Hand-over after the visit to a maker of machined castings, who wants to stop loading machines by hand.

**Product:** a floor-standing six-axis industrial robot arm with a hollow forearm and wrist. We expect to sell 400 a year.

**Work**
- Gripper and part weigh 25 kg together. Their centre of mass lies up to 80 mm ahead of the tool face and 50 mm off its centre.
- Reach from the swivel axis to the wrist centre: at least 1,550 mm.
- Machines stand all round, so the swivel must cover the full circle.
- Speed: at least 170°/s on the three main axes and 360°/s on the wrist axes.
- Repeatability: ±0.1 mm.
- The wrist reaches 350 mm into compartments 240 mm wide. A 42 mm hose pack must therefore run inside forearm and wrist.

**Fits to**
- Existing pedestals: four M16 bolts on a 345 mm square, and two 12 mm pins on the left-hand bolt line, seen from the front, 130 mm either side of its middle.
- Existing tools: 50 mm bore, 62 mm boss, eight M4 on a 56 mm circle, one 4 mm pin.
- Our separate control cabinet: 230 V to the motors, 3 kW mean.
- One 8 mm air line and 15 signal wires are needed at the elbow.

**Site:** coolant mist and iron dust, two shifts, IP54. The floor crane limits the arm to 300 kg. Grease must be changed with the arm on its pedestal.

**Money:** factory cost of €12,000 without the cabinet. We are a machine builder with our own foundry. Tooling for the whole arm may cost €120,000, and two fitters build each arm with hand tools and a hoist.

---

**What 25 kg at full stretch asks of the joints**

I set 735 mm from shoulder to elbow. The wrist centre lies 810 mm along and 205 mm above the elbow, which is 835 mm in a straight line. With the shoulder 155 mm ahead of the swivel axis, the reach is 155 + 735 + 835 = 1,725 mm.

With estimated link masses, the shoulder (J2) holds (48 × 0.30 + 32 × 0.85 + 17 × 1.33 + 6 × 1.57 + 25 × 1.76) × 9.81 = about 1,150 N m. The elbow (J3) holds about 435 N m by the same sum. At the wrist, 245 N on a lever of 0.19 m gives 47 N m, and the wrist's own weight brings that to about 50 N m.

**No balancer, and the elbow motor at the elbow**

A spring balancer would relieve J2, but it adds a heavy unit and two pivots. A 3.5 kW motor on a 141:1 cycloidal reducer is rated at 1,225 N m, so J2 does without. Its 3,000 N m peak leaves 1,850 N m for acceleration. Lifting at full stretch and full speed takes 1,150 × 3.32 = 3.8 kW, so the cabinet's 3 kW can only be a mean over the cycle.

The elbow could be driven from the shoulder by a push rod. That would take about 19 kg off the elbow, or 137 N m off J2. But a rod runs into dead centre before 180°, and this elbow swings 246°, so that the arm can also work close in. J3 therefore has its own 2 kW motor and a 121:1 reducer rated at 500 N m.

J2's margin is only about 75 N m, which 6 kg more on the forearm would use up. So the castings from the elbow outward are aluminium A356. Base, turret and lower arm are iron, which is stiffer and sits where mass costs little torque. The lower arm is a closed box with 8 mm walls, thickened to 12 mm at front and rear as the melt's way from the hubs.

**A swivel that turns the full circle**

The leads have to rise through the swivel axis (J1), or they would wind round the base. J1 therefore uses a hollow cycloidal reducer with a steel tube through it. The 2 kW motor stands beside the axis and drives a centre gear, 25 to 82 teeth, for 120.5:1 in all. The harness twists 180° each way over 730 mm, most of it in a slack loop under the deck.

J2's peak plus the arm's weight tilts the J1 bearings with 3,000 + 128 × 9.81 × 0.155 = about 3,200 N m. They are rated at 3,920 N m. Inertia forces at the shoulder come on top, so the controller must limit J2's acceleration to stay within that.

A fixed stop would end the swing at ±164°, because block, pads and tooth take up 40 mm each way at 144 mm radius. Instead, the turret's block pushes a steel dog along a slot, 42.5 mm either way, and the swing ends at ±181°. J1 can bring ½ × 190 kg m² × (3.44 rad/s)² = about 1,100 J into it. The dog's soft tooth bends and is renewed through a cover in the drum's side. It yields at 20 × 24² / 4 × 355 MPa = about 1,020 N m, so 1,100 J would lean it by some 60°; whether it still holds the block then must be worked out before release.

**Keeping the wrist slim and hollow**

Motors behind the elbow would need nested shafts round the hose pack, each with its own thin bearings. I put two equal 400 W motors crosswise in a hump of the forearm, with belts under its side covers. The forearm is 210 mm wide over those covers.

- **J4 (roll):** a 600 W motor, a 35:56 belt and a hollow 50:1 strain wave reducer, rated at 75 N m.
- **J5 (bend):** a belt and an 80:1 cup reducer in one cheek of the fork, rated at 63 N m. A ball bearing in the other cheek carries the wrist's far side.
- **J6 (tool):** a hollow reducer at the flange would be simplest, but the unit that suits J4 is 170 mm across, and the nose has to swing between cheeks 132 mm apart. So a belt, a bevel pair and an offset pinion drive a ring gear round the 50 mm bore. The ratio is 43.6:1, rated at 45 N m.

The J6 belt pulls 90 / 11.33 / 0.0478 = 166 N at peak, before losses, and can bear 300 N.

**Where the 0.1 mm can be lost**

J1's gear pair has 0.08 mm of backlash. At full reach that is 0.08 / 82 / 36.75 × 1,725 = 0.046 mm, so its flanks are ground after hardening. At J6 the spur pair gives 2.4 arcmin and the bevel pair 0.9. Each wrist gets a pinion from a graded set, chosen by its measured centres. The seats of J2's reducer and motor are finished in one set-up.

**Making 400 a year**

Permanent moulds for the large links don't fit the tooling money, and welded links would cost labour and then need machining anyway. The links are sand-cast with cores, then milled. This asks for draft, 2.5 mm of stock on machined faces, and core openings that covers or plugs close. Guards and plates are laser-cut sheet, and shafts and tubes are turned. One stop block serves J1, J2 and J3. Motors, reducers, bearings, belts and the bevel pair are bought.

**Leads, grease and sealing**

Two rectangular connectors, a user socket and an air fitting sit on the base's rear plate. Leads for the elbow and beyond run in a conduit up the lower arm. The wrist's own leads cross J4 in a steel spring guard, coiled 2¾ turns round the drive tube.

Lip seals close J1's tube, J4 and J6; elsewhere the reducers must come with their own seals. O-rings, gaskets or sealant close most standing joints. J1, J2, J3 and the J6 gears have grease plugs that are reached from outside. The J5 reducer is greased with its covers, belt and pulley off and the wrist propped, as its input cover shares the reducer's screws. A stock J4 reducer has no grease opening and would have to come out for new grease, so it is ordered with two M6 openings in its back, above and below the belt pulley. They lie 52 mm from the axis, clear of the pulley's 46.6 mm rim, and are reached with the belt case cover off. A screw closes each.

**Order of assembly**

Base with tube; turret with the J1 reducer, lowered over the tube; J1 motor; J2 drive and lower arm; elbow; J4 drive; forearm; wrist; wrist motors and belts; covers last. The wrist is bolted on through the open cup of the J5 reducer before its input goes in. A bracket on the turret and an eye bolt in the J2 hub lift the arm.

**Check against the brief**

- **Payload of 25 kg:** met by rated torque on J3 to J6, at 435 of 500, 50 of 75, 50 of 63 and 12 of 45 N m. Not shown for J2: 1,150 of 1,225 N m leaves 6% on estimated masses, and the hose pack isn't in that sum. Links and pack have to be weighed before release; if J2 goes over, it needs lighter links or a stronger drive.
- **Reach:** met, 1,725 mm.
- **Full circle:** met, ±180° with stops at ±181°.
- **Speed:** met, 190°/s on the slowest main axis and 410°/s on the slowest wrist axis. J2 can lift the full load at full stretch and full speed only briefly, as that takes more than its motor's 3.5 kW.
- **Repeatability:** to be tested.
- **Compartments:** met with J4 at 0°, where the forearm is 210 mm wide for 470 mm behind the wrist centre; rolled to a slant, it can need more than 240 mm, so the customer has to say whether J4 must turn in there.
- **Hose pack:** met for size, with a 50 mm bore; its life when J5 bends far is to be tested.
- **Pedestal and tool patterns:** met as given.
- **Cabinet:** 230 V met; 3 kW mean to be tested on the customer's cycle.
- **Air and signals:** met, one 8 mm line and 17 cores.
- **IP54:** to be tested.
- **Mass:** to be weighed; the target is 268 kg.
- **Grease on the pedestal:** met, with covers off for J4 and J5, and J5's belt and pulley off too.
- **Two shifts:** life not shown; for reducers, bearings, belts and twisting leads it has to be calculated from the customer's cycle.
- **Two fitters, hand tools and hoist:** open; how they press in the J4 liner, 0.08 mm over its bore, has to be settled.
- **Factory cost and tooling:** not costed, which must be done before release. Sand castings, the two equal wrist motors and the shared stop block serve them.

The padded stops of J2 and J3 take a slow overrun, not a crash at full speed, and an arm that breaks through them can hit someone. With the masses above, J2 at full stretch brings ½ × 150 kg m² × (3.32 rad/s)² = about 830 J into its stop. Even a pad that gave way over its whole 8 mm would pass on 830 / 0.008 = about 100 kN. Stops that hold a crash are therefore missed. Before release, it has to be worked out how far each stop must give, and its pads, blocks and lugs must be sized to hold the arm at full load and speed, even if J1 can then no longer share their block. The model doesn't have this change yet.

Trade-offs, some still open:
- J4 to J6 have no hard stops, so the controller must hold their ranges. An overrun can tear the wrist's leads: stops or a safety-rated limit have to be added.
- Bending J5 also turns the J6 train, which the controller must correct.
- The elbow casting depends on exactly placed chills.
- I expect small pores in the walls of the long covers. As these keep out the mist, their feeding must be improved or the walls sealed.

design.py (build123d, millimetres) builds the pieces and their assembly, and ends with product, the parts list, where each made piece names the folder of its shop programs. Its other words: bodies: what moves as one, the first standing still; joins: how the copies of a body hold; joints: a tree, each at 0 in the pose drawn; stops: copies that meet at the end of a range; couples: gears, screws, belts and cables; cables: drawn only; order: each copy with the way it comes from, and how far; show: about six seconds of the product at work; stands: false if it is held, hung or bolted down; mounted: what a wall, door or bench holds; yearly: how many are made in a year; spec: the ratings, loads, sizes and flows of such a product; drives: what moves each axis; tools: tool points with their payload; unit: two parts of one bought reducer or screw; tolerances: datums, sizes and fits that matter, by piece. Part 1 of 5:

FILE: design.py
"""A six-axis arm for 25 kg with a hollow forearm and wrist.

Each link is drawn in its own frame, as it stands at the robot's zero pose: x toward the motors' side, y to the rear, z up.
A casting is drawn first as it leaves the sand, with its stock; its list of cuts then makes the finished link.
"""
import math
from dataclasses import dataclass, replace
from functools import cache

from build123d import *


# ---------------------------------------------------------------- axes
SHOULDER_AHEAD, SHOULDER_HIGH = 155, 520
ARM_LENGTH = 735
ELBOW_RISE, FOREARM_LENGTH = 205, 810
FLANGE_REACH = 105
J2_POSE, J3_POSE, J5_POSE = -27, -3, 90  # degrees about +x: forward and down are positive
J1_RANGE, J2_RANGE, J3_RANGE = (-180, 180), (-105, 155), (-160, 86)
J4_RANGE, J5_RANGE, J6_RANGE = (-200, 200), (-150, 150), (-455, 455)

BASE = Location()
SHOULDER = Pos(0, -SHOULDER_AHEAD, SHOULDER_HIGH)
ARM = SHOULDER * Rot(J2_POSE, 0, 0)
ELBOW = ARM * Pos(0, 0, ARM_LENGTH) * Rot(J3_POSE, 0, 0)
FORE = ELBOW * Pos(0, -FOREARM_LENGTH, ELBOW_RISE)
WRIST = FORE * Rot(J5_POSE, 0, 0)
RIGHT, LEFT, REAR, FRONT, UP, DOWN = (Vector(v) for v in ((1, 0, 0), (-1, 0, 0), (0, 1, 0), (0, -1, 0), (0, 0, 1), (0, 0, -1)))

# ---------------------------------------------------------------- shop standards
STOCK = 2.5  # on each machined face of a casting
DRAFT = 2
FIT, CLOSE_FIT, WIDE_FIT = 0.03, 0.02, 0.06  # what a spigot is under its seat, one that centres gears, and one that only locates
PRESS, LIGHT_PRESS, CUP_PRESS, SEAL_PRESS = 0.02, 0.006, 0.03, 0.07  # interference of a turning ring, a standing or small ring, a drawn cup, and a lip seal
RUBBER_PRESS, CAST_PRESS = 1, 2  # what a rubber sleeve is over a cut bore, and over one that is left as cast
GASKET, GASKET_GAP, GASKET_RIM = 0.5, 0.45, 4  # oil paper, free and squeezed
LEAD = 0.6  # lead-in chamfers
EDGE_BREAK = 0.3  # on cut edges that a hand meets
DRILL_POINT, JIG_POINT = 140, 118
PITCH = {3: 0.5, 4: 0.7, 5: 0.8, 6: 1, 8: 1.25, 10: 1.5, 12: 1.75}
CLEARANCE = {3: 3.4, 4: 4.5, 5: 5.5, 6: 6.6, 8: 9, 10: 11, 12: 13.5}
HEAD = {3: (5.5, 2.5), 4: (7, 3), 5: (8.5, 4), 6: (10, 5), 8: (13, 6), 10: (16, 8), 12: (18, 10)}  # ISO 4762, class 12.9: head, key
COUNTERBORE = {3: 6, 4: 8, 5: 10, 6: 11, 8: 15}
LUG_THICK, LUG_TAIL = 1, 10
CORD, GROOVE_WIDTH, GROOVE_DEPTH = 2, 2.8, 1.55  # O-rings in faces


# ---------------------------------------------------------------- sketches
def level(z):
    """Sketches in x and y."""
    return Plane.XY.offset(z)


def side(x):
    """Sketches in y and z; they extrude toward +x."""
    return Plane.YZ.offset(x)


def across(y):
    """Sketches in x and z; they extrude toward the front."""
    return Plane.XZ.offset(-y)


def on(point, way, along=None):
    """The place of a piece whose z points that way."""
    return Location(Plane(point, x_dir=along or (REAR if abs(way.X) > 0.9 else RIGHT), z_dir=way))


def closed(plane, bends):
    """A face bounded by arcs or corners, each a tuple of three points or one, with straight lines between them."""
    edges = []
    for bend, following in zip(bends, bends[1:] + bends[:1]):
        if len(bend) == 3:
            edges.append(Edge.make_three_point_arc(*bend))
        if (following[0] - bend[-1]).length > 1e-6:
            edges.append(Edge.make_line(bend[-1], following[0]))
    face = Face(Wire(edges))
    return (face if face.normal_at().Z > 0 else -face).moved(Location(plane))


def outline(plane, corners):
    """A polygon through (u, v), or (u, v, radius) where the corner is rounded."""
    points, bends = [Vector(*c[:2]) for c in corners], []
    for k, (corner, p) in enumerate(zip(corners, points)):
        if len(corner) < 3 or corner[2] <= 0:
            bends.append((p,))
            continue
        a, b = (points[k - 1] - p).normalized(), (points[(k + 1) % len(points)] - p).normalized()
        half = math.acos(a.dot(b)) / 2
        run = corner[2] / math.tan(half)
        bends.append((p + a * run, p + (a + b).normalized() * corner[2] * (1 / math.sin(half) - 1), p + b * run))
    return closed(plane, bends)


def band(plane, circles, inset=0.0):
    """A band drawn counter-clockwise round circles (u, v, radius); it passes those of negative radius on their other side."""
    circles = [(Vector(u, v), r - inset) for u, v, r in circles]
    normals = [math.atan2((b - a).Y, (b - a).X) - math.acos((ra - rb) / (b - a).length) for (a, ra), (b, rb) in zip(circles, circles[1:] + circles[:1])]
    bends = []
    for k, (centre, r) in enumerate(circles):
        turn = (normals[k] - normals[k - 1]) % math.tau - math.tau * (r < 0)
        bends.append(tuple(centre + Vector(math.cos(t), math.sin(t)) * r for t in (normals[k - 1], normals[k - 1] + turn / 2, normals[k])))
    return closed(plane, bends)


def coved(circles, r):
    """The circles of a band, with a cove of that radius from each to the next."""
    out = []
    for (*a, ra), (*b, rb) in zip(circles, circles[1:] + circles[:1]):
        span, near, far = math.dist(a, b), ra + r + 0.02, rb + r + 0.02
        way = math.atan2(b[1] - a[1], b[0] - a[0]) - math.acos((span**2 + near**2 - far**2) / (2 * span * near))
        out += [(*a, ra), (a[0] + near * math.cos(way), a[1] + near * math.sin(way), -r)]
    return out


def box(u0, u1, v0, v1, r=0):
    return [(u0, v0, r), (u1, v0, r), (u1, v1, r), (u0, v1, r)]


def square(size, r=0, u=0, v=0):
    return box(u - size / 2, u + size / 2, v - size / 2, v + size / 2, r)


def disc(plane, d, u=0, v=0):
    return Face(Wire.make_circle(d / 2, Plane((u, v, 0)))).moved(Location(plane))


def strip(plane, path, thickness, radius):
    """The section of bent sheet: it lies left of the path, with that radius inside each bend."""
    points, near, far = [Vector(*p) for p in path], [], []
    ways = [(b - a).normalized() for a, b in zip(points, points[1:])]
    for p, a, b in zip(points, ways[:1] + ways, ways + ways[-1:]):
        turn, mitre = a.cross(b).Z, UP.cross(a + b) * (thickness / (1 + a.dot(b)))
        radii = (0, 0) if abs(turn) < 1e-9 else (radius + thickness, radius) if turn > 0 else (radius, radius + thickness)
        near.append((p.X, p.Y, radii[0]))
        far.append((p.X + mitre.X, p.Y + mitre.Y, radii[1]))
    return outline(plane, near + far[::-1])


def polar(r, degrees):
    return r * math.cos(math.radians(degrees)), r * math.sin(math.radians(degrees))


# ---------------------------------------------------------------- plain bodies
def block(x0, x1, y0, y1, z0, z1, r=0):
    """A box with all its edges rounded."""
    solid = Solid.make_box(x1 - x0, y1 - y0, z1 - z0, Plane((x0, y0, z0)))
    return solid.fillet(r, solid.edges()) if r else solid


def rod(point, way, d, length):
    return Solid.make_cylinder(d / 2, length, Plane(point, z_dir=way))


def turned(profile, place=BASE):
    """A half section (radius, z), revolved."""
    return Solid.revolve(outline(Plane.XZ, profile), 360, Axis.Z).moved(place)


def pad(sketch, height, r=0, draft=0, foot=0):
    """An extrusion with draft, rounded by r at its far end and by foot at its near end; a negative height goes the other way."""
    sketch = sketch if height > 0 else -sketch
    way = sketch.normal_at()
    solid = Solid.extrude_taper(sketch, way * abs(height), draft) if draft else Solid.extrude(sketch, way * abs(height))
    for radius, end in ((r, -1), (foot, 0)):
        if radius:
            ends = sorted((f for f in solid.faces() if abs(f.normal_at().dot(way)) > 0.999), key=lambda f: f.center().dot(way))
            solid = solid.fillet(radius, ends[end].edges())
    return solid


def circle_of(centre, way, d, angles):
    """Points on a circle: so many at even steps, or at these angles."""
    angles = [360 * k / angles for k in range(angles)] if isinstance(angles, int) else angles
    return tuple((on(centre, way) * Pos(*polar(d / 2, a))).position for a in angles)


def steps(count, start):
    return [start + 360 * k / count for k in range(count)]


# ---------------------------------------------------------------- machined features
@dataclass(frozen=True)
class Seat:
    """A round recess with its floor at `at`. cored: the hole that is there before; boss: what stays standing in its middle."""
    name: str
    at: tuple
    way: Vector
    d: float
    depth: float
    cored: float = 0
    boss: float = 0
    fit: bool = False
    lead: float = LEAD

    def solids(self):
        r, inner = self.d / 2, self.boss / 2
        mouth = [(r, self.depth - self.lead), (r + self.lead, self.depth)] if self.fit and self.lead else [(r, self.depth)]
        return [turned([(inner, 0), (r, 0), *mouth, (inner, self.depth)], on(self.at, self.way))]


@dataclass(frozen=True)
class Flat:
    """A milled face round `at`, so long in the direction `along` and so wide; with a corner radius it is a pocket."""
    name: str
    at: tuple
    way: Vector
    along: Vector
    length: float
    width: float
    depth: float = STOCK + 0.5
    r: float = 0

    def solids(self):
        return [pad(outline(Plane(self.at, self.along, self.way), box(-self.length / 2, self.length / 2, -self.width / 2, self.width / 2, self.r)), self.depth)]


@dataclass(frozen=True)
class Shoulder:
    """A milled step that runs out at both ends: `at` is the middle of its inside corner, and it is open the way `out`."""
    name: str
    at: tuple
    way: Vector
    out: Vector
    length: float
    width: float
    depth: float

    def solids(self):
        return [pad(outline(Plane(self.at, self.out, self.way), box(0, self.width, -self.length / 2, self.length / 2)), self.depth)]


@dataclass(frozen=True)
class Holes:
    """Holes from their mouths inward: "drill", "tap", "ream", "spot" for a flat bottom, or "pin": reamed to its bottom in a jig."""
    name: str
    points: tuple
    way: Vector
    d: float
    depth: float
    kind: str = "drill"
    fine: float = 0
    point: float = DRILL_POINT

    @property
    def pitch(self):
        return self.fine or PITCH[self.d]

    @property
    def drill(self):
        """The drill's diameter, and how deep its full diameter goes."""
        if self.kind == "tap":
            return round(self.d - self.pitch, 2), self.depth + 2 * self.pitch
        under = round(20 * self.d - 4) / 20
        return {"ream": (under, self.depth + 1), "pin": (under, self.depth)}.get(self.kind, (self.d, self.depth))

    def solids(self):
        d, depth = self.drill
        point = 0 if self.kind == "spot" else d / 2 / math.tan(math.radians(self.point / 2))
        step = [(d / 2, -self.depth), (d / 2, -depth)] if depth > self.depth else []
        hole = turned([(0, 0), (self.d / 2, 0), (self.d / 2, -self.depth), *step, (0, -depth - point)])
        return [hole.moved(on(p, self.way)) for p in self.points]


@dataclass(frozen=True)
class Screws:
    """Cap screws through a joint: points on the joint's face, the way to their heads, and the grip under them."""
    name: str
    points: tuple
    way: Vector
    size: int
    length: float
    grip: float
    sunk: float = 0
    finish: str = "blackened steel"

    def shifted(self, by):
        return tuple(Vector(p) + self.way * by for p in self.points)

    def within(self, place):
        """The same screws in the coordinates of a piece that stands at that place."""
        back = place.inverse()
        return replace(self, points=tuple((back * Pos(p)).position for p in self.points), way=(back * Pos(self.way)).position - back.position)

    def tapped(self):
        return Holes(self.name, self.shifted(0), self.way, self.size, math.ceil(2 * (self.length - self.grip + 1.5 * PITCH[self.size])) / 2, "tap")

    def cleared(self, from_joint=False):
        sinks = [Holes(self.name + " head", self.shifted(self.grip + self.sunk), self.way, COUNTERBORE[self.size], self.sunk, "spot")] if self.sunk else []
        return [*sinks, Holes(self.name, self.shifted(0 if from_joint else self.grip), -self.way if from_joint else self.way, CLEARANCE[self.size], self.grip + 0.5)]

    def threads(self):
        """The tapped holes of a bought unit."""
        deep = self.tapped().depth
        return [thread(self.size, a, b) for a, b in zip(self.shifted(0), self.shifted(-deep))]

    @property
    def names(self):
        return numbered(self.name, len(self.points))

    def copies(self, link):
        return [link * on(p, self.way) * make_cap_screw(self.size, self.length) for p in self.shifted(self.grip)]


def numbered(name, count):
    return [f"{name}-{k + 1}" for k in range(count)]


def rounded(vector):
    return [round(v, 4) for v in Vector(vector)]


def thread(d, start, end, male=False, pitch=None):
    return {"male": male, "d": d, "pitch": pitch or PITCH[d], "from": rounded(start), "to": rounded(end)}


def machine(cuts):
    """Takes the features off the part that is being built."""
    if cuts:
        add([solid for cut in cuts for solid in cut.solids()], mode=Mode.SUBTRACT)


def gasket(plane, rim, *screws):
    """A flat gasket on that plane: a rim, with an eye at each screw."""
    eyes = [(s.size, plane.to_local_coords(Vector(p))) for s in screws for p in s.points]
    with BuildPart() as paper:
        extrude([*rim.faces(), *(disc(plane, CLEARANCE[size] + 6.5, p.X, p.Y) for size, p in eyes)], GASKET, dir=plane.z_dir)
        extrude([disc(plane, CLEARANCE[size], p.X, p.Y) for size, p in eyes], GASKET, mode=Mode.SUBTRACT)
    return paper.part


def earth_screw(name, point, way):
    """Holds a ring lug on a toothed washer."""
    return Screws(name + " earth screw", [point], way, 4, 6, 2 * LUG_THICK, finish="steel")


def tapped_through(screws, thickness):
    """The screws' holes in a plate, tapped from its other side."""
    return Holes(screws.name, screws.shifted(-thickness), -screws.way, screws.size, thickness + 1.5, "tap")


def gauge_hole(point, way, d=5):
    """One of the pair across a joint that the mastering gauge's two pins enter, at one angle of that joint only."""
    return Holes("mastering hole", [point], Vector(way), d, 7, "pin", point=JIG_POINT)


def groove(name, at, way, bore, cord=CORD, depth=GROOVE_DEPTH, width=GROOVE_WIDTH):
    """The groove of an O-ring of that bore, in the face at `at`."""
    return Seat(name, Vector(at) - way * depth, way, bore + cord + width, depth, boss=bore + cord - width)


# ---------------------------------------------------------------- gears
@dataclass(frozen=True)
class Gear:
    module: float
    teeth: int
    shift: float = 0
    backlash: float = 0.06

    @property
    def r(self):
        return self.module * self.teeth / 2

    @property
    def tip(self):
        return self.r + self.module * (1 + self.shift)

    @property
    def root(self):
        return self.r - self.module * (1.25 - self.shift)

    def half(self, radius):
        """Half the angle that a tooth fills at that radius, for a pressure angle of 20 degrees."""
        pressure = math.radians(20)
        base = self.r * math.cos(pressure)
        roll = math.acos(base / max(radius, base))
        thick = self.module * (math.pi / 2 + 2 * self.shift * math.tan(pressure)) - self.backlash
        return math.degrees(thick / 2 / self.r + math.tan(pressure) - pressure - math.tan(roll) + roll)

    def sketch(self, plane):
        """The outline, with a tooth on +x."""
        radii, bends = (self.root, self.r, self.tip), []
        for a in steps(self.teeth, 0):
            bends.append(tuple(Vector(polar(r, a - self.half(r))) for r in radii))
            bends.append(tuple(Vector(polar(r, a + self.half(r))) for r in radii[::-1]))
        return closed(plane, bends)


@dataclass(frozen=True)
class Servo:
    """A housed servo motor: z runs from its flange to its encoder cap, and its sockets look toward +x."""
    name: str
    frame: float
    length: float
    flange: float
    circle: float
    screw: int
    pilot: float
    shaft: float
    shaft_length: float
    key: tuple  # width, and height over the shaft
    cap: float
    kg: float

    @property
    def corners(self):
        return circle_of((0, 0, 0), UP, self.circle, steps(4, 45))

    @property
    def sockets(self):
        """Middle, width and length of the power and the encoder socket."""
        if self.frame < 100:
            return [(Vector(self.frame / 2 + 3.5, 0, self.length - self.cap - back), 11, 24) for back in (34, 10)]
        return [(Vector(self.frame / 2 + 11, 0, self.length - self.cap - 22), 28, 64), (Vector(0.41 * self.frame, 0, self.length - 13), 18, 44)]

    def screws(self, name, place, length):
        return Screws(name, tuple((place * Pos(p)).position for p in self.corners), Plane(place).z_dir, self.screw, length, self.flange, finish="steel")


@dataclass(frozen=True)
class Cycloidal:
    """A two-stage cycloidal reducer with its main bearings: its flange seats on z = 0, and +z is the motor's side."""
    name: str
    ratio: float
    d: float
    flange: float
    pilot: float
    pilot_length: float
    body: float
    carrier: float
    reach: float  # from the seat to the carrier's face
    bore: float
    kg: float


@dataclass(frozen=True)
class StrainWave:
    """A strain wave reducer with its crossed roller bearing: its flange seats on z = 0, and +z is the output's side."""
    name: str
    ratio: float
    d: float
    flange: float
    body: float
    body_length: float
    output: float
    reach: float
    floor: float  # the thickness of the output's end
    shaft: float
    kg: float


@dataclass(frozen=True)
class BeltKind:
    """A timing belt's section: its back lies so far outside the pitch line, and its land so far inside."""
    name: str
    pitch: float
    width: float
    back: float
    land: float
    tooth: tuple

    @property
    def face(self):
        """The width of its pulleys."""
        return self.width + 2

    def radius(self, teeth):
        return teeth * self.pitch / math.tau


@dataclass(frozen=True)
class Belt:
    """A timing belt from a reducer's pulley to a motor's pulley."""
    kind: BeltKind
    driven: int
    driver: int
    teeth: int

    def radius(self, teeth):
        return self.kind.radius(teeth)

    @property
    def centres(self):
        a, b, length = self.radius(self.driven), self.radius(self.driver), self.teeth * self.kind.pitch
        c = length / 2
        for _ in range(30):
            lean = math.asin((a - b) / c)
            c = (length - a * (math.pi + 2 * lean) - b * (math.pi - 2 * lean)) / 2 / math.cos(lean)
        return c

    @property
    def lean(self):
        return math.asin((self.radius(self.driven) - self.radius(self.driver)) / self.centres)

    def point(self, s, h):
        """The point s along the loop, clockwise from the top of the driven pulley, and h outside the pitch line."""
        a, b, lean, c = self.radius(self.driven), self.radius(self.driver), self.lean, self.centres
        run, wrap = c * math.cos(lean), b * (math.pi - 2 * lean)
        if s < run:
            return (a + h) * math.sin(lean) + s * math.cos(lean), (a + h) * math.cos(lean) - s * math.sin(lean)
        if s < run + wrap:
            t = math.pi / 2 - lean - (s - run) / b
            return c + (b + h) * math.cos(t), (b + h) * math.sin(t)
        if s < 2 * run + wrap:
            s -= run + wrap
            return c + (b + h) * math.sin(lean) - s * math.cos(lean), -(b + h) * math.cos(lean) - s * math.sin(lean)
        t = lean - math.pi / 2 - (s - 2 * run - wrap) / a
        return (a + h) * math.cos(t), (a + h) * math.sin(t)

    def groove(self, driven):
        """The angle, from the line of centres, of a groove of that pulley."""
        s = -self.kind.pitch / 2 if driven else self.kind.pitch / 2 - self.centres * math.cos(self.lean)
        return math.degrees(math.pi / 2 - self.lean - s / self.radius(self.driven if driven else self.driver))


HTD_5M = BeltKind("HTD 5M", 5, 9, 1.17, 0.57, ((-1.7, 0), (-1.1, 1.55), (0, 2.05), (1.1, 1.55), (1.7, 0)))  # bears 160 N
GT_3M = BeltKind("GT3 3M", 3, 15, 0.89, 0.38, ((-1.05, 0), (-0.7, 0.85), (0, 1.14), (0.7, 0.85), (1.05, 0)))  # bears 300 N; J6's peak pulls 196 N
PULLEY_RIM = 0.8

BRAKED = "with 24 V {} N m holding brake and 17 bit multi-turn absolute encoder"
J1_SERVO = Servo("AC servo motor 130 frame, 2 kW, 6.4 N m, up to 5000 rpm, " + BRAKED.format(12), 130, 215, 14, 145, 8, 110, 22, 45, (6, 2.5), 34, 9.5)
J2_SERVO = Servo("AC servo motor 150 frame, 3.5 kW, 11.1 N m, up to 5000 rpm, " + BRAKED.format(20), 150, 249, 16, 165, 10, 130, 28, 55, (8, 3), 36, 16)
J3_SERVO = Servo("AC servo motor 150 frame, 2 kW, 6.4 N m, up to 5000 rpm, " + BRAKED.format(12), 150, 215, 16, 165, 10, 130, 24, 55, (8, 3), 38, 12.5)
J4_SERVO = Servo("AC servo motor 60 frame, 600 W, 1.9 N m, up to 6000 rpm, " + BRAKED.format(2), 60, 156, 7, 70, 5, 50, 14, 35, (5, 2), 22, 2.2)
WRIST_SERVO = Servo("AC servo motor 60 frame, 400 W, 1.27 N m, up to 6000 rpm, " + BRAKED.format(1.5), 60, 126, 7, 70, 5, 50, 11, 30, (4, 1.5), 20, 1.6)
J1_REDUCER = Cycloidal("hollow cycloidal reducer 120C, 36.75 to 1, 1176 N m, main bearings 3920 N m", 36.75, 250, 22, 210, 14, 205, 190, 58, 72, 21)
J2_REDUCER = Cycloidal("cycloidal reducer 125N, 141 to 1, 1225 N m, main bearings 3430 N m", 141, 224, 24, 180, 20, 184, 160, 40, 44, 13.9)
J3_REDUCER = Cycloidal("cycloidal reducer 50N, 121 to 1, 500 N m, main bearings 1660 N m", 121, 166, 16, 130, 30, 134, 116, 33, 38, 6.5)
J4_REDUCER = StrainWave("strain wave reducer, flat hollow unit 40, 50 to 1, 96 N m, peak 281 N m, with two M6 grease openings in its back", 50, 170, 10, 134, 24, 112, 27, 15, 80, 4.2)
J5_REDUCER = StrainWave("strain wave reducer, full-length cup unit 25, 80 to 1, 63 N m, peak 137 N m", 80, 98, 6, 82, 28, 68, 34, 11, 15, 1.4)
J4_BELT, J5_BELT, J6_BELT = Belt(HTD_5M, 56, 35, 98), Belt(HTD_5M, 24, 24, 142), Belt(GT_3M, 100, 26, 333)
J1_PINION, J1_WHEEL = Gear(2, 25, backlash=0.04), Gear(2, 82, backlash=0.04)  # the flanks are ground after hardening
# Ground likewise. The pinions come in steps of 0.01 of tooth thickness, and each wrist gets the one that its measured centres ask for
J6_PINION, J6_WHEEL = Gear(1.25, 12, 0.3, 0.015), Gear(1.25, 68, -0.3, 0.015)
BEVEL_PINION, BEVEL_WHEEL, BEVEL_FACE = Gear(1.5, 13, 0.25, 0.015), Gear(1.5, 26, -0.25, 0.015), 7.5  # a shim and a washer set their play
J1_SEAL, J4_SEAL, J4_REAR_SEAL = (60, 80, 8), (100, 125, 12), (55, 63, 5)  # shaft, bore, width
J6_FRONT_SEAL, J6_REAR_SEAL, J6_INPUT_SEAL = (100, 114, 6), (55, 63, 5), (20, 28, 4)
J4_BEARING, J5_BEARING, J6_BEARING, SHAFT_BEARING = (100, 125, 13), (70, 90, 10), (70, 100, 13), (12, 28, 12)
FRONT_NEEDLES, REAR_NEEDLES = (12, 19, 16), (10, 14, 10)
PLUG_THREAD, PLUG_PITCH, PLUG_LENGTH, GREASE_WAY = 10, 1, 8, 6  # DIN 906 grease plugs
DRAIN = 7  # the drain holes also take the screws of the milling fixture
DOWEL, DOWEL_LENGTH = 6, 16  # ISO 2338
STOP_SIZE, STOP_PAD, STOP_PAD_SIZE, STOP_PAD_CORNER, STOP_PAST = (40, 30, 22), 8, (26, 16), 3, 1  # the stops meet one degree past each end of the range
STOP_SEAT, STOP_SHOULDER, STOP_SCREW_SPACING = (STOP_SIZE[0] + 0.4, 42, 3), 8, 20  # each block lies in a groove, whose shoulders take the blow


# ================================================================ base
FOOT, FOOT_HIGH, ANCHOR_SPACING, ANCHOR_HOLE, FOOT_RELIEF = 392, 27, 345, 18, 165
ANCHORS = circle_of((0, 0, 0), UP, ANCHOR_SPACING * math.sqrt(2), steps(4, 45))
DRUM_R, DRUM_STEP, DRUM_TOP, DRUM_WALL = 190, 165, 194, 9
BOX_HALF, BOX_FRONT, BOX_REAR, BOX_TOP, BOX_WALL = 176, 215, 325, 158, 9
TOWER_REAR, TOWER_TOP, NECK_HALF, NICHE_FLOOR = 262, 200, 98, 146
DECK_UNDER = 119
J1_SEAT = 197
J1_CARRIER_FACE = J1_SEAT - J1_REDUCER.reach
J1_REDUCER_AT = Pos(0, 0, J1_SEAT)
TUBE_D, TUBE_BORE, TUBE_FLANGE, TUBE_TOP = J1_SEAL[0], 54, 96, 264
J1_CARRIER_SCREWS = Screws("J1 carrier screw", circle_of((0, 0, J1_CARRIER_FACE), UP, 140, steps(9, 10)), DOWN, 12, 35, J1_CARRIER_FACE - DECK_UNDER)
J1_DOWEL = Vector(*polar(70, 30), J1_CARRIER_FACE)
TUBE_AT = Pos(0, 0, DECK_UNDER)
TUBE_SCREWS = Screws("Cable tube screw", circle_of((0, 0, DECK_UNDER), UP, 82, steps(4, 45)), DOWN, 5, 16, 6)
PANEL_THICK, PANEL_MIDDLE = 4, BOX_TOP / 2
PANEL_SCREWS = Screws("Connector plate screw", [(x, BOX_REAR, z) for x in (-162, -54, 54, 162) for z in (12, BOX_TOP - 14)], REAR, 5, 12, PANEL_THICK + GASKET_GAP)
CLIP_X, CLIP_FACE, POST_SIZE = 158, TOWER_REAR - 3, (30, 22, 45)
POST_AT = Pos(CLIP_X, CLIP_FACE - POST_SIZE[1] / 2, TOWER_TOP - 2)
CLIP_SCREWS = Screws("Hose clip screw", [(CLIP_X, CLIP_FACE, z) for z in (188, 230)], REAR, 5, 10, 3, finish="steel")
POST_SCREWS = Screws("Clip post screw", [(POST_AT * Pos(x, -4)).position for x in (-8, 8)], UP, 5, 45, POST_SIZE[2] - 8, sunk=8, finish="white paint")
BASE_RINGS = [((0, 0, J1_CARRIER_FACE), UP, 100), ((0, 0, DECK_UNDER), DOWN, 66)]  # face, its way, and the bore of its O-ring
BASE_DRAINS = Holes("drains", circle_of((0, 0, J1_CARRIER_FACE - 1), UP, 310, steps(4, 45)), UP, DRAIN, 24)
# J1 turns a full circle, so its stop is a dog that the turret's block pushes along a slot, to one end or the other. Its soft tooth bears the drive's peak; in a crash it bends,
# takes up some 1,300 J, and is renewed. Dog, block and the block's spare seats are reached under a cover in the drum's left side. The bay is drawn with y outward
BAY = Rot(0, 0, 90)
J1_STOP_R, DOG_FLOOR, DOG_SHOE, DOG_TOOTH, DOG_PLAY, KEEPER_THICK = 144, 138, (50, 30, 12), (24, 20, 44), 0.4, 6
DOG_TRAVEL = round((STOP_SIZE[0] + DOG_TOOTH[0]) / 2 + STOP_PAD + J1_STOP_R * math.radians(STOP_PAST), 1)
DOG_AT, RAIL_TOP, RAIL_IN, LIP_GAP = BAY * Pos(0, J1_STOP_R, DOG_FLOOR), DOG_FLOOR + DOG_SHOE[2] + DOG_PLAY, 112, DOG_TOOTH[1] / 2 + 1
DOG_SLOT = Flat("dog's slot", DOG_AT.position, UP, REAR, DOG_SHOE[0] + 2 * DOG_TRAVEL, DOG_SHOE[1] + DOG_PLAY, RAIL_TOP - DOG_FLOOR, 5.5)
KEEPER_SCREWS = Screws("Dog keeper screw, thread lock", [(BAY * Pos(u, RAIL_IN + 10, RAIL_TOP)).position for u in (-30, -10, 10, 30)], UP, 6, 20, KEEPER_THICK)
BAY_FACE, BAY_WINDOW, BAY_HIGH, BAY_COVER = 178, 92, DRUM_TOP - DOG_FLOOR, (130, 6)
BAY_SCREWS = Screws("Stop cover screw, thread lock", [(BAY * Pos(u, BAY_FACE, z)).position for u in (-56, 56) for z in (DOG_FLOOR + 10, DRUM_TOP - 14)], LEFT, 6, 16, BAY_COVER[1], finish="white paint")
# The old grease leaves under the J1 reducer, through the deck to the drum's side
OUTLET_WAY, OUTLET_Z, OUTLET_R, OUTLET_SUNK = Vector(polar(1, 150)), 128, 43, 24
J1_OUTLET = OUTLET_WAY * (DRUM_R - OUTLET_SUNK) + UP * OUTLET_Z
# The leads pass the drum's wall in a gland that grips each of them and shuts the connector box
GLAND_D, GLAND_WALL, GLAND_AT = 54, 12, Vector(-20, DRUM_R + 4, 56)
EARTH_BOSS = Vector(152, 300, BOX_TOP + 7)
TERMINAL_SCREW = Screws("Earth terminal screw", [EARTH_BOSS], UP, 6, 10, LUG_THICK, finish="steel")  # for the site's earth cable
BASE_EARTH = earth_screw("Base", (24, BOX_REAR - 40, 34), REAR)
BASE_JIG = [Holes("plug recess", [J1_OUTLET + OUTLET_WAY * OUTLET_SUNK], OUTLET_WAY, 13, OUTLET_SUNK - 2, point=JIG_POINT),
            Holes("grease plug", [J1_OUTLET + OUTLET_WAY * 2], OUTLET_WAY, PLUG_THREAD, 13, "tap", PLUG_PITCH),
            Holes("grease outlet", [J1_OUTLET], OUTLET_WAY, PLUG_THREAD - PLUG_PITCH, DRUM_R - OUTLET_SUNK - OUTLET_R, point=JIG_POINT),
            Holes("gland seat", [GLAND_AT + REAR], REAR, GLAND_D, GLAND_WALL + 2, point=JIG_POINT), replace(BAY_SCREWS.tapped(), point=JIG_POINT),
            BASE_EARTH.tapped(), gauge_hole((0, 2.5 - DRUM_R, DRUM_TOP - 8), FRONT)]
BASE_CUTS = [
    Flat("underside", (0, 66, 0), DOWN, REAR, 530, FOOT + 4),
    Flat("relief, front to rear", (0, 0, 2.5), DOWN, REAR, FOOT + 26, FOOT_RELIEF, 2.5, 11),
    Flat("relief, side to side", (0, 0, 2.5), DOWN, RIGHT, FOOT + 26, FOOT_RELIEF, 2.5, 11),
    Seat("face under the deck", (0, 0, DECK_UNDER), DOWN, 172, STOCK + 0.5, cored=52),
    Holes("anchor holes", ANCHORS, DOWN, ANCHOR_HOLE, FOOT_HIGH + 1),
    Holes("locating holes", [(-ANCHOR_SPACING / 2, y, 0) for y in (-130, 130)], DOWN, 12, 18, "ream"),
    TUBE_SCREWS.tapped(),
    Seat("carrier boss", (0, 0, J1_CARRIER_FACE + 3), UP, 208, STOCK + 0.5, cored=52),
    Seat("top of the drum", (0, 0, DRUM_TOP), UP, 2 * DRUM_R - 8, TOWER_TOP - DRUM_TOP + 0.5, cored=2 * DRUM_R - 34),
    Flat("post face", POST_AT.position, UP, RIGHT, 46, 44, r=11),
    POST_SCREWS.tapped(),
    Seat("carrier seat", (0, 0, J1_CARRIER_FACE), UP, J1_REDUCER.carrier, 3, cored=52, fit=True),
    Seat("tube seat", (0, 0, DECK_UNDER - 1), UP, TUBE_D + 2, J1_CARRIER_FACE - DECK_UNDER + 1, cored=52, fit=True),
    *J1_CARRIER_SCREWS.cleared(from_joint=True),
    Holes("dowel", [J1_DOWEL], UP, DOWEL, DOWEL_LENGTH / 2, "ream"),
    Holes("grease way", [OUTLET_WAY * OUTLET_R + UP * J1_CARRIER_FACE], UP, GREASE_WAY, J1_CARRIER_FACE - OUTLET_Z + 2),
    Seat("rail face", (0, 0, RAIL_TOP), UP, 2 * (DRUM_R - DRUM_WALL - 8), STOCK + 0.5, boss=2 * RAIL_IN - 4),
    Flat("stop cover face", (BAY * Pos(0, BAY_FACE + 12, DOG_FLOOR)).position, UP, REAR, BAY_COVER[0] + 36, 24, BAY_HIGH + 1, 11),
    Flat("stop window", (BAY * Pos(0, (J1_STOP_R + DRUM_R + 4) / 2, DOG_FLOOR)).position, UP, REAR, BAY_WINDOW, DRUM_R + 4 - J1_STOP_R, BAY_HIGH + 1, 11),
    DOG_SLOT,
    Holes("slot corners", [(DOG_AT * Pos(i * (DOG_SLOT.length / 2 - 2.7), j * (DOG_SLOT.width / 2 - 2.7), DOG_SLOT.depth + STOCK)).position for i in (-1, 1) for j in (-1, 1)], UP, 8,
          DOG_SLOT.depth + STOCK, "spot"),
    KEEPER_SCREWS.tapped(),
    Seat("earthing face", EARTH_BOSS, UP, 28, STOCK + 0.5),
    TERMINAL_SCREW.tapped(),
    Flat("connector face", (0, BOX_REAR, PANEL_MIDDLE), REAR, RIGHT, 2 * BOX_HALF + 6, BOX_TOP + 10, 2 * STOCK + 0.5),
    PANEL_SCREWS.tapped(),
    Flat("clip face", (CLIP_X + 4, CLIP_FACE, 195), REAR, UP, 48, 48, 4, 11),
    replace(CLIP_SCREWS, points=CLIP_SCREWS.points[:1]).tapped(),
    *(groove("O-ring groove", *ring) for ring in BASE_RINGS),
]


@cache
def base_room():
    """What the core leaves free: the room under the deck, the gland's hole, and the connector box."""
    inner = DRUM_R - DRUM_WALL
    with BuildPart() as room:
        add(turned([(0, -STOCK - 5), (inner + 1, -STOCK - 5), (inner - 1, DECK_UNDER - STOCK, 10), (27, DECK_UNDER - STOCK), (27, J1_CARRIER_FACE + 8), (0, J1_CARRIER_FACE + 8)]))
        add([block(-NECK_HALF + 12, NECK_HALF - 12, *span, 16, DECK_UNDER - 4, 10) for span in ((120, GLAND_AT.Y - GLAND_WALL), (GLAND_AT.Y, BOX_FRONT + 30))])
        add(rod(GLAND_AT + REAR, FRONT, GLAND_D - 2 * STOCK - 1, GLAND_WALL + 2))
        add(block(-NECK_HALF + 13, NECK_HALF - 13, DRUM_R + 4, BOX_FRONT + 32, 60, 168, 10))
        add(block(-BOX_HALF + 14, BOX_HALF - 14, BOX_FRONT + BOX_WALL + 4, BOX_REAR - 16, BOX_WALL + 2, BOX_TOP - BOX_WALL, 8))
        add(block(-BOX_HALF + 15, BOX_HALF - 32, BOX_FRONT + BOX_WALL + 7, TOWER_REAR - BOX_WALL - 3, 120, TOWER_TOP - BOX_WALL, 8))  # the tower stays solid under the clip post
        extrude(outline(across(BOX_REAR + 8), box(-BOX_HALF + 26, BOX_HALF - 26, 23, BOX_TOP - 25, 10)), 30)
        x, y, z = BASE_EARTH.points[0]
        add(block(x - 7, x + 7, y - 20, y, 0, z + 8, 2), mode=Mode.SUBTRACT)  # boss for the earth lug
    return room.part


@cache
def base_casting():
    inner = DRUM_R - DRUM_WALL
    with BuildPart() as base:
        add(pad(outline(level(-STOCK), square(FOOT, 18)), FOOT_HIGH + STOCK, 2.5, DRAFT))
        add(turned([(0, 10), (DRUM_R + 2.6, 10), (DRUM_R + 2.2, FOOT_HIGH + 1.5), (DRUM_R, FOOT_HIGH + 5, 5), (DRUM_R - 2.5, DRUM_STEP, 2), (DRUM_R - 7, DRUM_STEP + 2, 2),
                    (DRUM_R - 7.7, TOWER_TOP, 2), (0, TOWER_TOP)]))
        add(pad(outline(level(-STOCK), box(-NECK_HALF - 3, NECK_HALF + 3, 120, BOX_FRONT + 20, 8)), 178 + STOCK, 4, 1))
        add(pad(outline(level(-STOCK), box(-BOX_HALF - 2, BOX_HALF + 2, BOX_FRONT, BOX_REAR + 2 * STOCK, 6)), BOX_TOP + STOCK, 3, 1))
        add(pad(outline(level(-STOCK), box(-BOX_HALF - 1, BOX_HALF + 1, BOX_FRONT - 1, TOWER_REAR + 3, 8)), TOWER_TOP + STOCK, 4, 1))
        add(pad(disc(level(BOX_TOP - 2), 26, EARTH_BOSS.X, EARTH_BOSS.Y), EARTH_BOSS.Z + STOCK - BOX_TOP + 2, 2, 3))
        add(pad(outline(level(DRUM_STEP - 4), box(-6, 6, -DRUM_R + 2.8, -DRUM_R + 12, 2)), DRUM_TOP - DRUM_STEP + 3, 1, 1))  # zero mark
        add(pad(outline(level(FOOT_HIGH - 2), box(-BAY_COVER[0] / 2 - 6, BAY_COVER[0] / 2 + 6, J1_STOP_R, BAY_FACE + STOCK + 3, 4)), DRUM_TOP - FOOT_HIGH, 2, 1).moved(BAY))  # seat of the stop's cover
        add(turned([(0, TOWER_TOP + 1), (0, J1_CARRIER_FACE + 3 + STOCK), (100, J1_CARRIER_FACE + 3 + STOCK, 2), (102, J1_CARRIER_FACE - 1, 4), (inner - 8, J1_CARRIER_FACE - 1, 10),
                    (inner - 6, TOWER_TOP + 1)]), mode=Mode.SUBTRACT)
        rail = pad(outline(level(J1_CARRIER_FACE - 2), box(-80, 80, RAIL_IN, inner, 6)), RAIL_TOP + STOCK - J1_CARRIER_FACE + 2, draft=DRAFT) & rod((0, 0, 0), UP, 2 * inner, DRUM_TOP)
        add((rail - pad(outline(level(RAIL_TOP + 3), box(-62, 62, J1_STOP_R - 12, J1_STOP_R + 12, 6)), DOG_FLOOR + STOCK - RAIL_TOP - 3, draft=3)).moved(BAY))  # the dog's rail
        add(pad(outline(level(NICHE_FLOOR), box(NECK_HALF - 1, NECK_HALF + 18, BOX_FRONT - 8, BOX_FRONT + 7, 3)), TOWER_TOP - NICHE_FLOOR + 2, draft=-DRAFT), mode=Mode.SUBTRACT)  # niche beside the neck
        add(base_room(), mode=Mode.SUBTRACT)
    return base.part


def make_base():
    with BuildPart() as base:
        add(base_casting())
        machine([BASE_DRAINS, *BASE_CUTS, *BASE_JIG])
    return base.part


DOG_CUTS = [*(Shoulder("end of the tooth", out * DOG_TOOTH[0] / 2 + UP * DOG_SHOE[2], UP, out, DOG_SHOE[1], (DOG_SHOE[0] - DOG_TOOTH[0]) / 2, DOG_TOOTH[2]) for out in (LEFT, RIGHT)),
            *(Shoulder("side of the tooth", out * DOG_TOOTH[1] / 2 + UP * DOG_SHOE[2], UP, out, DOG_TOOTH[0], (DOG_SHOE[1] - DOG_TOOTH[1]) / 2, DOG_TOOTH[2]) for out in (FRONT, REAR))]


def make_stop_dog():
    with BuildPart() as dog:
        Box(*DOG_SHOE[:2], DOG_SHOE[2] + DOG_TOOTH[2], align=(Align.CENTER, Align.CENTER, Align.MIN))
        machine(DOG_CUTS)
    return dog.part


def make_dog_keeper():
    """Lies over the inner edge of the dog's shoe."""
    with BuildPart() as keeper:
        extrude(outline(level(RAIL_TOP), box(-DOG_SLOT.length / 2, DOG_SLOT.length / 2, RAIL_IN, J1_STOP_R - LIP_GAP, 4)), KEEPER_THICK)
        machine(KEEPER_SCREWS.within(BAY).cleared())
    return keeper.part


BAY_LIP, TONGUE_WIDE, TONGUE_TOP = J1_STOP_R + LIP_GAP, BAY_WINDOW - 2 * DOG_PLAY, RAIL_TOP + KEEPER_THICK
BAY_COVER_CUTS = [Shoulder("window's back", (0, BAY_FACE, TONGUE_TOP), FRONT, UP, BAY_COVER[0], DRUM_TOP - TONGUE_TOP, BAY_FACE - BAY_LIP),
                  *(Shoulder("flange", out * TONGUE_WIDE / 2 + Vector(0, BAY_FACE, (DOG_FLOOR + TONGUE_TOP) / 2), FRONT, out, TONGUE_TOP - DOG_FLOOR, (BAY_COVER[0] - TONGUE_WIDE) / 2, BAY_FACE - BAY_LIP)
                    for out in (LEFT, RIGHT)),
                  Shoulder("slot's wall", (0, J1_STOP_R + DOG_SLOT.width / 2, RAIL_TOP), FRONT, DOWN, TONGUE_WIDE, DOG_SLOT.depth, DOG_SLOT.width / 2 - LIP_GAP),
                  *BAY_SCREWS.within(BAY).cleared(from_joint=True)]


def make_stop_cover():
    """Shuts the window; its tongue is the outer wall of the dog's slot, and its lip lies over the shoe."""
    with BuildPart() as cover:
        extrude(outline(level(DOG_FLOOR), box(-BAY_COVER[0] / 2, BAY_COVER[0] / 2, BAY_LIP, BAY_FACE + BAY_COVER[1])), BAY_HIGH)
        machine(BAY_COVER_CUTS)
    return cover.part


POST_CUTS = [*POST_SCREWS.within(POST_AT).cleared(), replace(CLIP_SCREWS, points=CLIP_SCREWS.points[1:]).within(POST_AT).tapped()]


def make_clip_post():
    with BuildPart() as post:
        Box(*POST_SIZE, align=(Align.CENTER, Align.CENTER, Align.MIN))
        machine(POST_CUTS)
    return post.part


TUBE_PROFILE = [(TUBE_BORE / 2 + 2, -TUBE_SCREWS.grip), (TUBE_FLANGE / 2, -TUBE_SCREWS.grip), (TUBE_FLANGE / 2, 0), (TUBE_D / 2 + 1 - FIT / 2, 0), (TUBE_D / 2 + 1 - FIT / 2, 12), (TUBE_D / 2, 14),
                (TUBE_D / 2, TUBE_TOP - DECK_UNDER - 2), (TUBE_D / 2 - 1, TUBE_TOP - DECK_UNDER), (TUBE_BORE / 2 + 0.8, TUBE_TOP - DECK_UNDER), (TUBE_BORE / 2, TUBE_TOP - DECK_UNDER - 0.8),
                (TUBE_BORE / 2, 2 - TUBE_SCREWS.grip)]
TUBE_CUTS = TUBE_SCREWS.within(TUBE_AT).cleared()


def make_cable_tube():
    with BuildPart() as tube:
        revolve(outline(Plane.XZ, TUBE_PROFILE), Axis.Z)
        machine(TUBE_CUTS)
    return tube.part


# A liner hangs by its flange through the whole tube, and keeps the twisting leads off the steel
PASSAGE, TUBE_FOOT = 50, DECK_UNDER - TUBE_SCREWS.grip
J1_LINER_R, J1_LINER_FOOT, J1_LINER_FLANGE = (TUBE_BORE + 0.1) / 2, TUBE_FOOT - 2, 2
J1_LINER_LENGTH = TUBE_TOP - J1_LINER_FOOT
J1_LINER_PROFILE = [(PASSAGE / 2 + 0.5, -J1_LINER_LENGTH), (J1_LINER_R - 0.5, -J1_LINER_LENGTH), (J1_LINER_R, 2 - J1_LINER_LENGTH), (J1_LINER_R, 0), (TUBE_D / 2 + 1, 0), (TUBE_D / 2 + 1, J1_LINER_FLANGE),
                    (PASSAGE / 2 + 1.2, J1_LINER_FLANGE), (PASSAGE / 2, -1), (PASSAGE / 2, 2 - J1_LINER_LENGTH)]
J1_LINER_AT = on((0, 0, TUBE_TOP), UP)


def make_j1_liner():
    with BuildPart() as liner:
        revolve(outline(Plane.XZ, J1_LINER_PROFILE), Axis.Z)
    return liner.part


# The connector plate and all that it carries
PANEL_BACK = BOX_REAR + GASKET_GAP
PANEL_FACE, PANEL_SHAPE = PANEL_BACK + PANEL_THICK, box(-BOX_HALF + 4, BOX_HALF - 4, 3, BOX_TOP - 5, 5)
SOCKET_WIDE, SOCKET_WINDOW, SOCKET_HOLES = 43, 35, 32  # industrial rectangular connectors
POWER_SOCKET, ENCODER_SOCKET = (-62, 108, 130), (-38, 50, 83)  # x, z, and the length between their screws: sizes 24B and 10B
BATTERY_X, FITTING_Z = 88, 50

USER_SOCKET, USER_SOCKET_X, AIR_FITTING, AIR_FITTING_X = 20, -132, 16, -103
SOCKET_SCREWS = Screws("Socket screw", [(x + i * length / 2, PANEL_FACE, z + j * SOCKET_HOLES / 2) for x, z, length in (POWER_SOCKET, ENCODER_SOCKET) for i in (-1, 1) for j in (-1, 1)],
                       REAR, 4, 8, 4, finish="steel")
BOARD_SIZE, BOARD_HOLES, BOARD_THICK, BOARD_CORNER, BOARD_PLUG, BOARD_STANDOFF, SHEET = (84, 76), (74, 66), 1.6, 2, -34, 8, 2
BATTERY_SCREWS = Screws("Battery cover screw", [(BATTERY_X + i * 50, PANEL_FACE, PANEL_MIDDLE + j * 47) for i in (-1, 1) for j in (-1, 1)], REAR, 4, 8, SHEET + GASKET_GAP, finish="steel")
BATTERY_FACE, BATTERY_SHAPE = PANEL_FACE + GASKET_GAP, box(BATTERY_X - 57, BATTERY_X + 57, PANEL_MIDDLE - 54, PANEL_MIDDLE + 54, 5)
BATTERY_WINDOW = box(BATTERY_X - BOARD_SIZE[0] / 2 - 2, BATTERY_X + BOARD_SIZE[0] / 2 + 2, PANEL_MIDDLE - BOARD_SIZE[1] / 2 - 2, PANEL_MIDDLE + BOARD_SIZE[1] / 2 + 2, 3)
BOARD_POSTS = [(BATTERY_X + i * BOARD_HOLES[0] / 2, PANEL_MIDDLE + j * BOARD_HOLES[1] / 2) for i in (-1, 1) for j in (-1, 1)]
BOARD_AT = on((BATTERY_X, BATTERY_FACE - BOARD_STANDOFF, PANEL_MIDDLE), FRONT)
BOARD_SCREWS = Screws("Board screw", [(x, BATTERY_FACE - BOARD_STANDOFF, z) for x, z in BOARD_POSTS], FRONT, 3, 6, BOARD_THICK, finish="steel")
CELL_HOLDERS, HOLDER_PEGS = [(-26, 20), (-26, -20)], [(2.75, 6), (49.25, -6)]  # the plus pins of two AA holders, and their pegs from there
STANDOFF_D = 4.2  # self-clinching: it goes into a hole of its own size, and the press makes the sheet flow into its groove
PANEL_EARTH = earth_screw("Connector plate", (20, PANEL_BACK, 112), FRONT)
PANEL_CUTS = [*(replace(s.tapped(), depth=PANEL_THICK + 1.5) for s in (SOCKET_SCREWS, BATTERY_SCREWS)), tapped_through(PANEL_EARTH, PANEL_THICK)]


def make_connector_plate():
    face = across(PANEL_FACE)
    with BuildPart() as plate:
        extrude(outline(face, PANEL_SHAPE), PANEL_THICK)
        windows = [box(x - length / 2 + 8, x + length / 2 - 8, z - SOCKET_WINDOW / 2, z + SOCKET_WINDOW / 2, 2) for x, z, length in (POWER_SOCKET, ENCODER_SOCKET)]
        extrude([outline(face, w) for w in (*windows, BATTERY_WINDOW)], PANEL_THICK, mode=Mode.SUBTRACT)
        extrude([disc(face, USER_SOCKET + 0.4, USER_SOCKET_X, FITTING_Z), disc(face, AIR_FITTING + 0.4, AIR_FITTING_X, FITTING_Z)], PANEL_THICK, mode=Mode.SUBTRACT)
        machine(PANEL_SCREWS.cleared() + PANEL_CUTS)
    return plate.part


PANEL_JOINT = across(BOX_REAR + (GASKET_GAP + GASKET) / 2)


def make_connector_plate_gasket():
    return gasket(PANEL_JOINT, outline(PANEL_JOINT, PANEL_SHAPE) - outline(PANEL_JOINT, box(-BOX_HALF + 24, BOX_HALF - 24, 21, BOX_TOP - 23, 10)), PANEL_SCREWS)


def make_battery_cover():
    face = across(BATTERY_FACE + SHEET)
    with BuildPart() as cover:
        extrude(outline(face, BATTERY_SHAPE), SHEET)
        extrude([disc(face, STANDOFF_D, x, z) for x, z in BOARD_POSTS], SHEET, mode=Mode.SUBTRACT)
        machine(BATTERY_SCREWS.cleared())
    return cover.part


BATTERY_JOINT = across(PANEL_FACE + (GASKET_GAP + GASKET) / 2)


def make_battery_cover_gasket():
    return gasket(BATTERY_JOINT, outline(BATTERY_JOINT, BATTERY_SHAPE) - outline(BATTERY_JOINT, BATTERY_WINDOW), BATTERY_SCREWS)


def make_battery_board():
    with BuildPart() as board:
        with BuildSketch():
            RectangleRounded(*BOARD_SIZE, BOARD_CORNER)
            with GridLocations(*BOARD_HOLES, 2, 2):
                Circle(1.6, mode=Mode.SUBTRACT)
            with Locations(*CELL_HOLDERS), Locations(*HOLDER_PEGS):
                Circle(1.32, mode=Mode.SUBTRACT)
        extrude(amount=BOARD_THICK)
    return board.part


# ================================================================ turret
WALL_FOOT, WALL_HEAD, WALL = (0, 204, 190), (-25, 450, 212), 9  # the leaning wall: y of its middle, height and radius
RIM_HIGH, RIM_SLOPE_X, RIM_SLOPE_Y, RIM_TOP = 340, 0.3, 0.5, 440
SKIRT_D, SKIRT_AT, SKIRT_UNDER, SKIRT_HIGH = 382, (-28, 4), 205, 24
TRAY_UNDER, TRAY_TOP, TRAY_SIDE, TRAY_WALL = 212, 298, 196, 9
TRAY = [(-100, 0, 40), (150, -5, 46), (176, 166, 20), (108, 201, 29), (-75, 170, 60), (-196, 92, 40), (-222, -1, 14)]
HOOD, HOOD_TOP = (-236, -158, 6, 104), 322  # x and y of the conduit's hood
CHEEK_OUT, CHEEK_IN, J2_HUB_R = -88, -40, 114
J2_AXIS = (-SHOULDER_AHEAD, SHOULDER_HIGH)
J2_REDUCER_AT, J2_SERVO_AT = on((CHEEK_OUT, *J2_AXIS), RIGHT), on((CHEEK_IN, *J2_AXIS), RIGHT)
J1_SERVO_ANGLE, J1_PAD = 116, 270
J1_SERVO_XY = polar(J1_PINION.r + J1_WHEEL.r, J1_SERVO_ANGLE)
J1_SERVO_AT = Pos(*J1_SERVO_XY, J1_PAD)
J1_WHEEL_Z, J1_WHEEL_WIDTH, J1_WHEEL_WEB, GEAR_ROOF, DOME_TOP = 225, 16, 9, 245, 260
J1_WHEEL_AT = Pos(0, 0, J1_WHEEL_Z) * Rot(0, 0, J1_SERVO_ANGLE + 180 / J1_WHEEL.teeth)
J1_PINION_AT = Pos(*J1_SERVO_XY, J1_WHEEL_Z - 1) * Rot(0, 0, J1_SERVO_ANGLE + 180)
J1_CASE_SCREWS = Screws("J1 case screw", circle_of((0, 0, J1_SEAT), UP, 233, steps(12, J1_SERVO_ANGLE + 15)), DOWN, 10, 35, J1_REDUCER.flange)
J1_WHEEL_SCREWS = Screws("Centre gear screw, thread lock", circle_of((0, 0, J1_WHEEL_Z), UP, 88, 6), UP, 6, 16, J1_WHEEL_WEB)
J2_CASE_SCREWS = Screws("J2 case screw", circle_of((CHEEK_OUT, *J2_AXIS), RIGHT, 206, steps(16, 11.25)), LEFT, 8, 40, J2_REDUCER.flange, finish="steel")
J1_SERVO_SCREWS, J2_SERVO_SCREWS = J1_SERVO.screws("J1 motor screw", J1_SERVO_AT, 25), J2_SERVO.screws("J2 motor screw", J2_SERVO_AT, 30)
J1_RINGS = [((0, 0, J1_SEAT), DOWN, 214), ((*J1_SERVO_XY, J1_PAD), UP, 116)]
J2_RINGS = [((CHEEK_OUT, *J2_AXIS), LEFT, 186), ((CHEEK_IN, *J2_AXIS), RIGHT, 136)]
J1_PLUGS, J2_VENT = [Vector(45, -50, DOME_TOP), Vector(70, 22, DOME_TOP)], Vector(-60, J2_AXIS[0], J2_AXIS[1] + J2_HUB_R - 3)  # J1's inlet and vent; J2's other plug is in the lower arm
EYE_SEAT = Vector(-56, J2_AXIS[0] + 32, J2_AXIS[1] + J2_HUB_R - 9)  # for an M12 eye bolt, which is taken out before the arm moves
J2_STOP, J3_STOP = (-114, 36, 160), (-79, 48, 624)  # on the lower arm
# The J1 block hangs under the turret's right side; on the seat at the front or the rear, a further block cuts one way's swing to 90 degrees
J1_STOP_SEATS = [Rot(0, 0, a) * on((0, -J1_STOP_R, J1_SEAT + STOP_SEAT[2]), DOWN) for a in (90, 0, 180)]
HARNESS_PLATE_Z, HARNESS_PLATE_THICK = 281, 3
HARNESS_SCREWS = Screws("Harness plate screw, thread lock", [(x, -44, HARNESS_PLATE_Z) for x in (-12, 12)], UP, 5, 12, HARNESS_PLATE_THICK)
HARNESS_EARTH = earth_screw("Harness", (68, -18, DOME_TOP), UP)
SIDE_PLATE_THICK, PAD_FACE = 4, 201
SIDE_PLATE_SCREWS = Screws("Side plate screw, thread lock", [(TRAY_SIDE - 1, y, z) for y, z in ((82, 230), (82, 288))], RIGHT, 6, 12, SIDE_PLATE_THICK, finish="white paint")
LEAD_HOOD = (78, 146, 212, 230)  # x and y of the hood of the user's leads
TURRET_EARTH, SIDE_PLATE_EARTH = earth_screw("Turret", (LEAD_HOOD[1], 221, 344), RIGHT), earth_screw("Side plate", (TRAY_SIDE - 1, 182, 320), LEFT)
SIDE_PLATE_CUTS = [tapped_through(SIDE_PLATE_EARTH, SIDE_PLATE_THICK)]
LIFT_Y, LIFT_THICK = 138, 8
LIFT_SCREWS = Screws("Lifting bracket screw", [(x, 174, TRAY_TOP) for x in (108, 130)], UP, 8, 20, LIFT_THICK)
BRACKET_Y = 176
BRACKET_SCREWS = Screws("Cable bracket screw, thread lock", [(x, BRACKET_Y + 16, TRAY_TOP) for x in (2, 42)], UP, 5, 12, SHEET)
HOOD_SCREWS = Screws("Hood lid screw", [(x, y, HOOD_TOP) for x in (HOOD[0] + 9, HOOD[1] - 9) for y in (HOOD[2] + 9, HOOD[3] - 9)], UP, 5, 12, SHEET)
CONDUIT, CONDUIT_SEAT, CONDUIT_START = 42.5, 46, Vector(-205, HOOD[2], 284)  # corrugated, NW 36
FITTING_THREAD, FITTING_PITCH, HOOD_FRONT, SCOOP = 40, 1.5, 14, 62  # the conduit's fitting screws into the hood's front wall
TURRET_DRAINS = Holes("drains", circle_of((0, 0, 211), UP, 316, (-70, -25, 35)), UP, DRAIN, 17)
J2_MARK, J2_MARK_R = 146, 128


def stop_seat(place):
    """The groove of a stop block that stands at that place."""
    return Flat("stop seat", place.position, Plane(place).z_dir, Plane(place).x_dir, *STOP_SEAT[:2], STOP_SEAT[2] + 0.5, 5.5)


def stop_screws(name, *places):
    points = [(place * Pos(i * STOP_SCREW_SPACING / 2, 0)).position for place in places for i in (-1, 1)]
    return Screws(name, points, Plane(places[0]).z_dir, 8, 25, STOP_SIZE[2] - 8.5, sunk=8.5, finish="steel")


J1_STOP_SCREWS = stop_screws("J1 stop screw, thread lock", J1_STOP_SEATS[0])
TURRET_CUTS = [
    Seat("reducer face", (0, 0, J1_SEAT), DOWN, 262, STOCK + 0.5, cored=200),
    Seat("reducer seat", (0, 0, J1_SEAT + J1_REDUCER.pilot_length + 2), DOWN, J1_REDUCER.pilot, J1_REDUCER.pilot_length + 2, cored=166, fit=True),
    Seat("seal seat", (0, 0, GEAR_ROOF + J1_SEAL[2]), DOWN, J1_SEAL[1], J1_SEAL[2], cored=60, fit=True),
    *map(stop_seat, J1_STOP_SEATS),
    stop_screws("stop screws", *J1_STOP_SEATS).tapped(),
    Seat("pinion room", (*J1_SERVO_XY, J1_WHEEL_Z - 3), UP, 60, J1_PAD - J1_WHEEL_Z + 6),
    Flat("J1 motor face", (*J1_SERVO_XY, J1_PAD), UP, RIGHT, J1_SERVO.frame + 8, J1_SERVO.frame + 8, r=11),
    Seat("J1 motor seat", (*J1_SERVO_XY, J1_PAD - 6), UP, J1_SERVO.pilot, 6, cored=58, fit=True),
    Holes("spot faces", [Vector(p) + UP * 3 for p in (*J1_PLUGS, J2_VENT, *HARNESS_SCREWS.points, *HARNESS_EARTH.points)], UP, 20, 3, "spot"),
    Seat("eye bolt face", EYE_SEAT, UP, 31, 9),
    Holes("eye bolt", [EYE_SEAT], UP, 12, 22, "tap"),
    Holes("grease plugs", [*J1_PLUGS, J2_VENT], UP, PLUG_THREAD, DOME_TOP - GEAR_ROOF + 2, "tap", PLUG_PITCH),
    Holes("grease way", [J2_VENT], UP, DRAIN, 54),
    Flat("bracket faces", (70, 172, TRAY_TOP), UP, RIGHT, 170, 78, r=11),
    Flat("hood face", (sum(HOOD[:2]) / 2, sum(HOOD[2:]) / 2, HOOD_TOP), UP, REAR, 120, 106, r=11),
    Seat("J2 reducer face", (CHEEK_OUT, *J2_AXIS), LEFT, J2_REDUCER.d + 2, STOCK + 0.5, cored=150),
    Seat("J2 reducer seat", (CHEEK_OUT + J2_REDUCER.pilot_length + 2, *J2_AXIS), LEFT, J2_REDUCER.pilot, J2_REDUCER.pilot_length + 2, cored=116, fit=True),
    Flat("J2 motor face", (CHEEK_IN, *J2_AXIS), RIGHT, REAR, J2_SERVO.frame + 6, J2_SERVO.frame + 6, r=11),
    Seat("J2 motor seat", (CHEEK_OUT + J2_REDUCER.pilot_length + 2, *J2_AXIS), RIGHT, J2_SERVO.pilot, CHEEK_IN - CHEEK_OUT - J2_REDUCER.pilot_length - 2, cored=116, fit=True),
    Flat("shipping pad", (PAD_FACE, 0, 259), RIGHT, REAR, 122, 112, r=11),
    Flat("side plate face", (TRAY_SIDE - 1, 130, 260), RIGHT, REAR, 150, 120, 3, 11),
    Holes("shipping pad", [(PAD_FACE, -34, z) for z in (228, 287)], RIGHT, 8, 12, "tap"),
    *(groove("O-ring groove", *ring) for ring in J1_RINGS + J2_RINGS),
    *(s.tapped() for s in (J1_CASE_SCREWS, J1_SERVO_SCREWS, J2_CASE_SCREWS, J2_SERVO_SCREWS, SIDE_PLATE_SCREWS, BRACKET_SCREWS, HOOD_SCREWS, TURRET_EARTH, HARNESS_SCREWS, HARNESS_EARTH)),
    replace(LIFT_SCREWS.tapped(), depth=16),
]
TURRET_JIG = [Holes("conduit fitting", [CONDUIT_START], FRONT, FITTING_THREAD, HOOD_FRONT + 3, "tap", FITTING_PITCH, JIG_POINT),
              gauge_hole((0, -192, J1_SEAT + 5.5), FRONT), gauge_hole((SHOULDER * Rot(J2_MARK, 0, 0) * Pos(-112, 0, J2_MARK_R)).position, Plane(Rot(J2_MARK, 0, 0)).z_dir)]
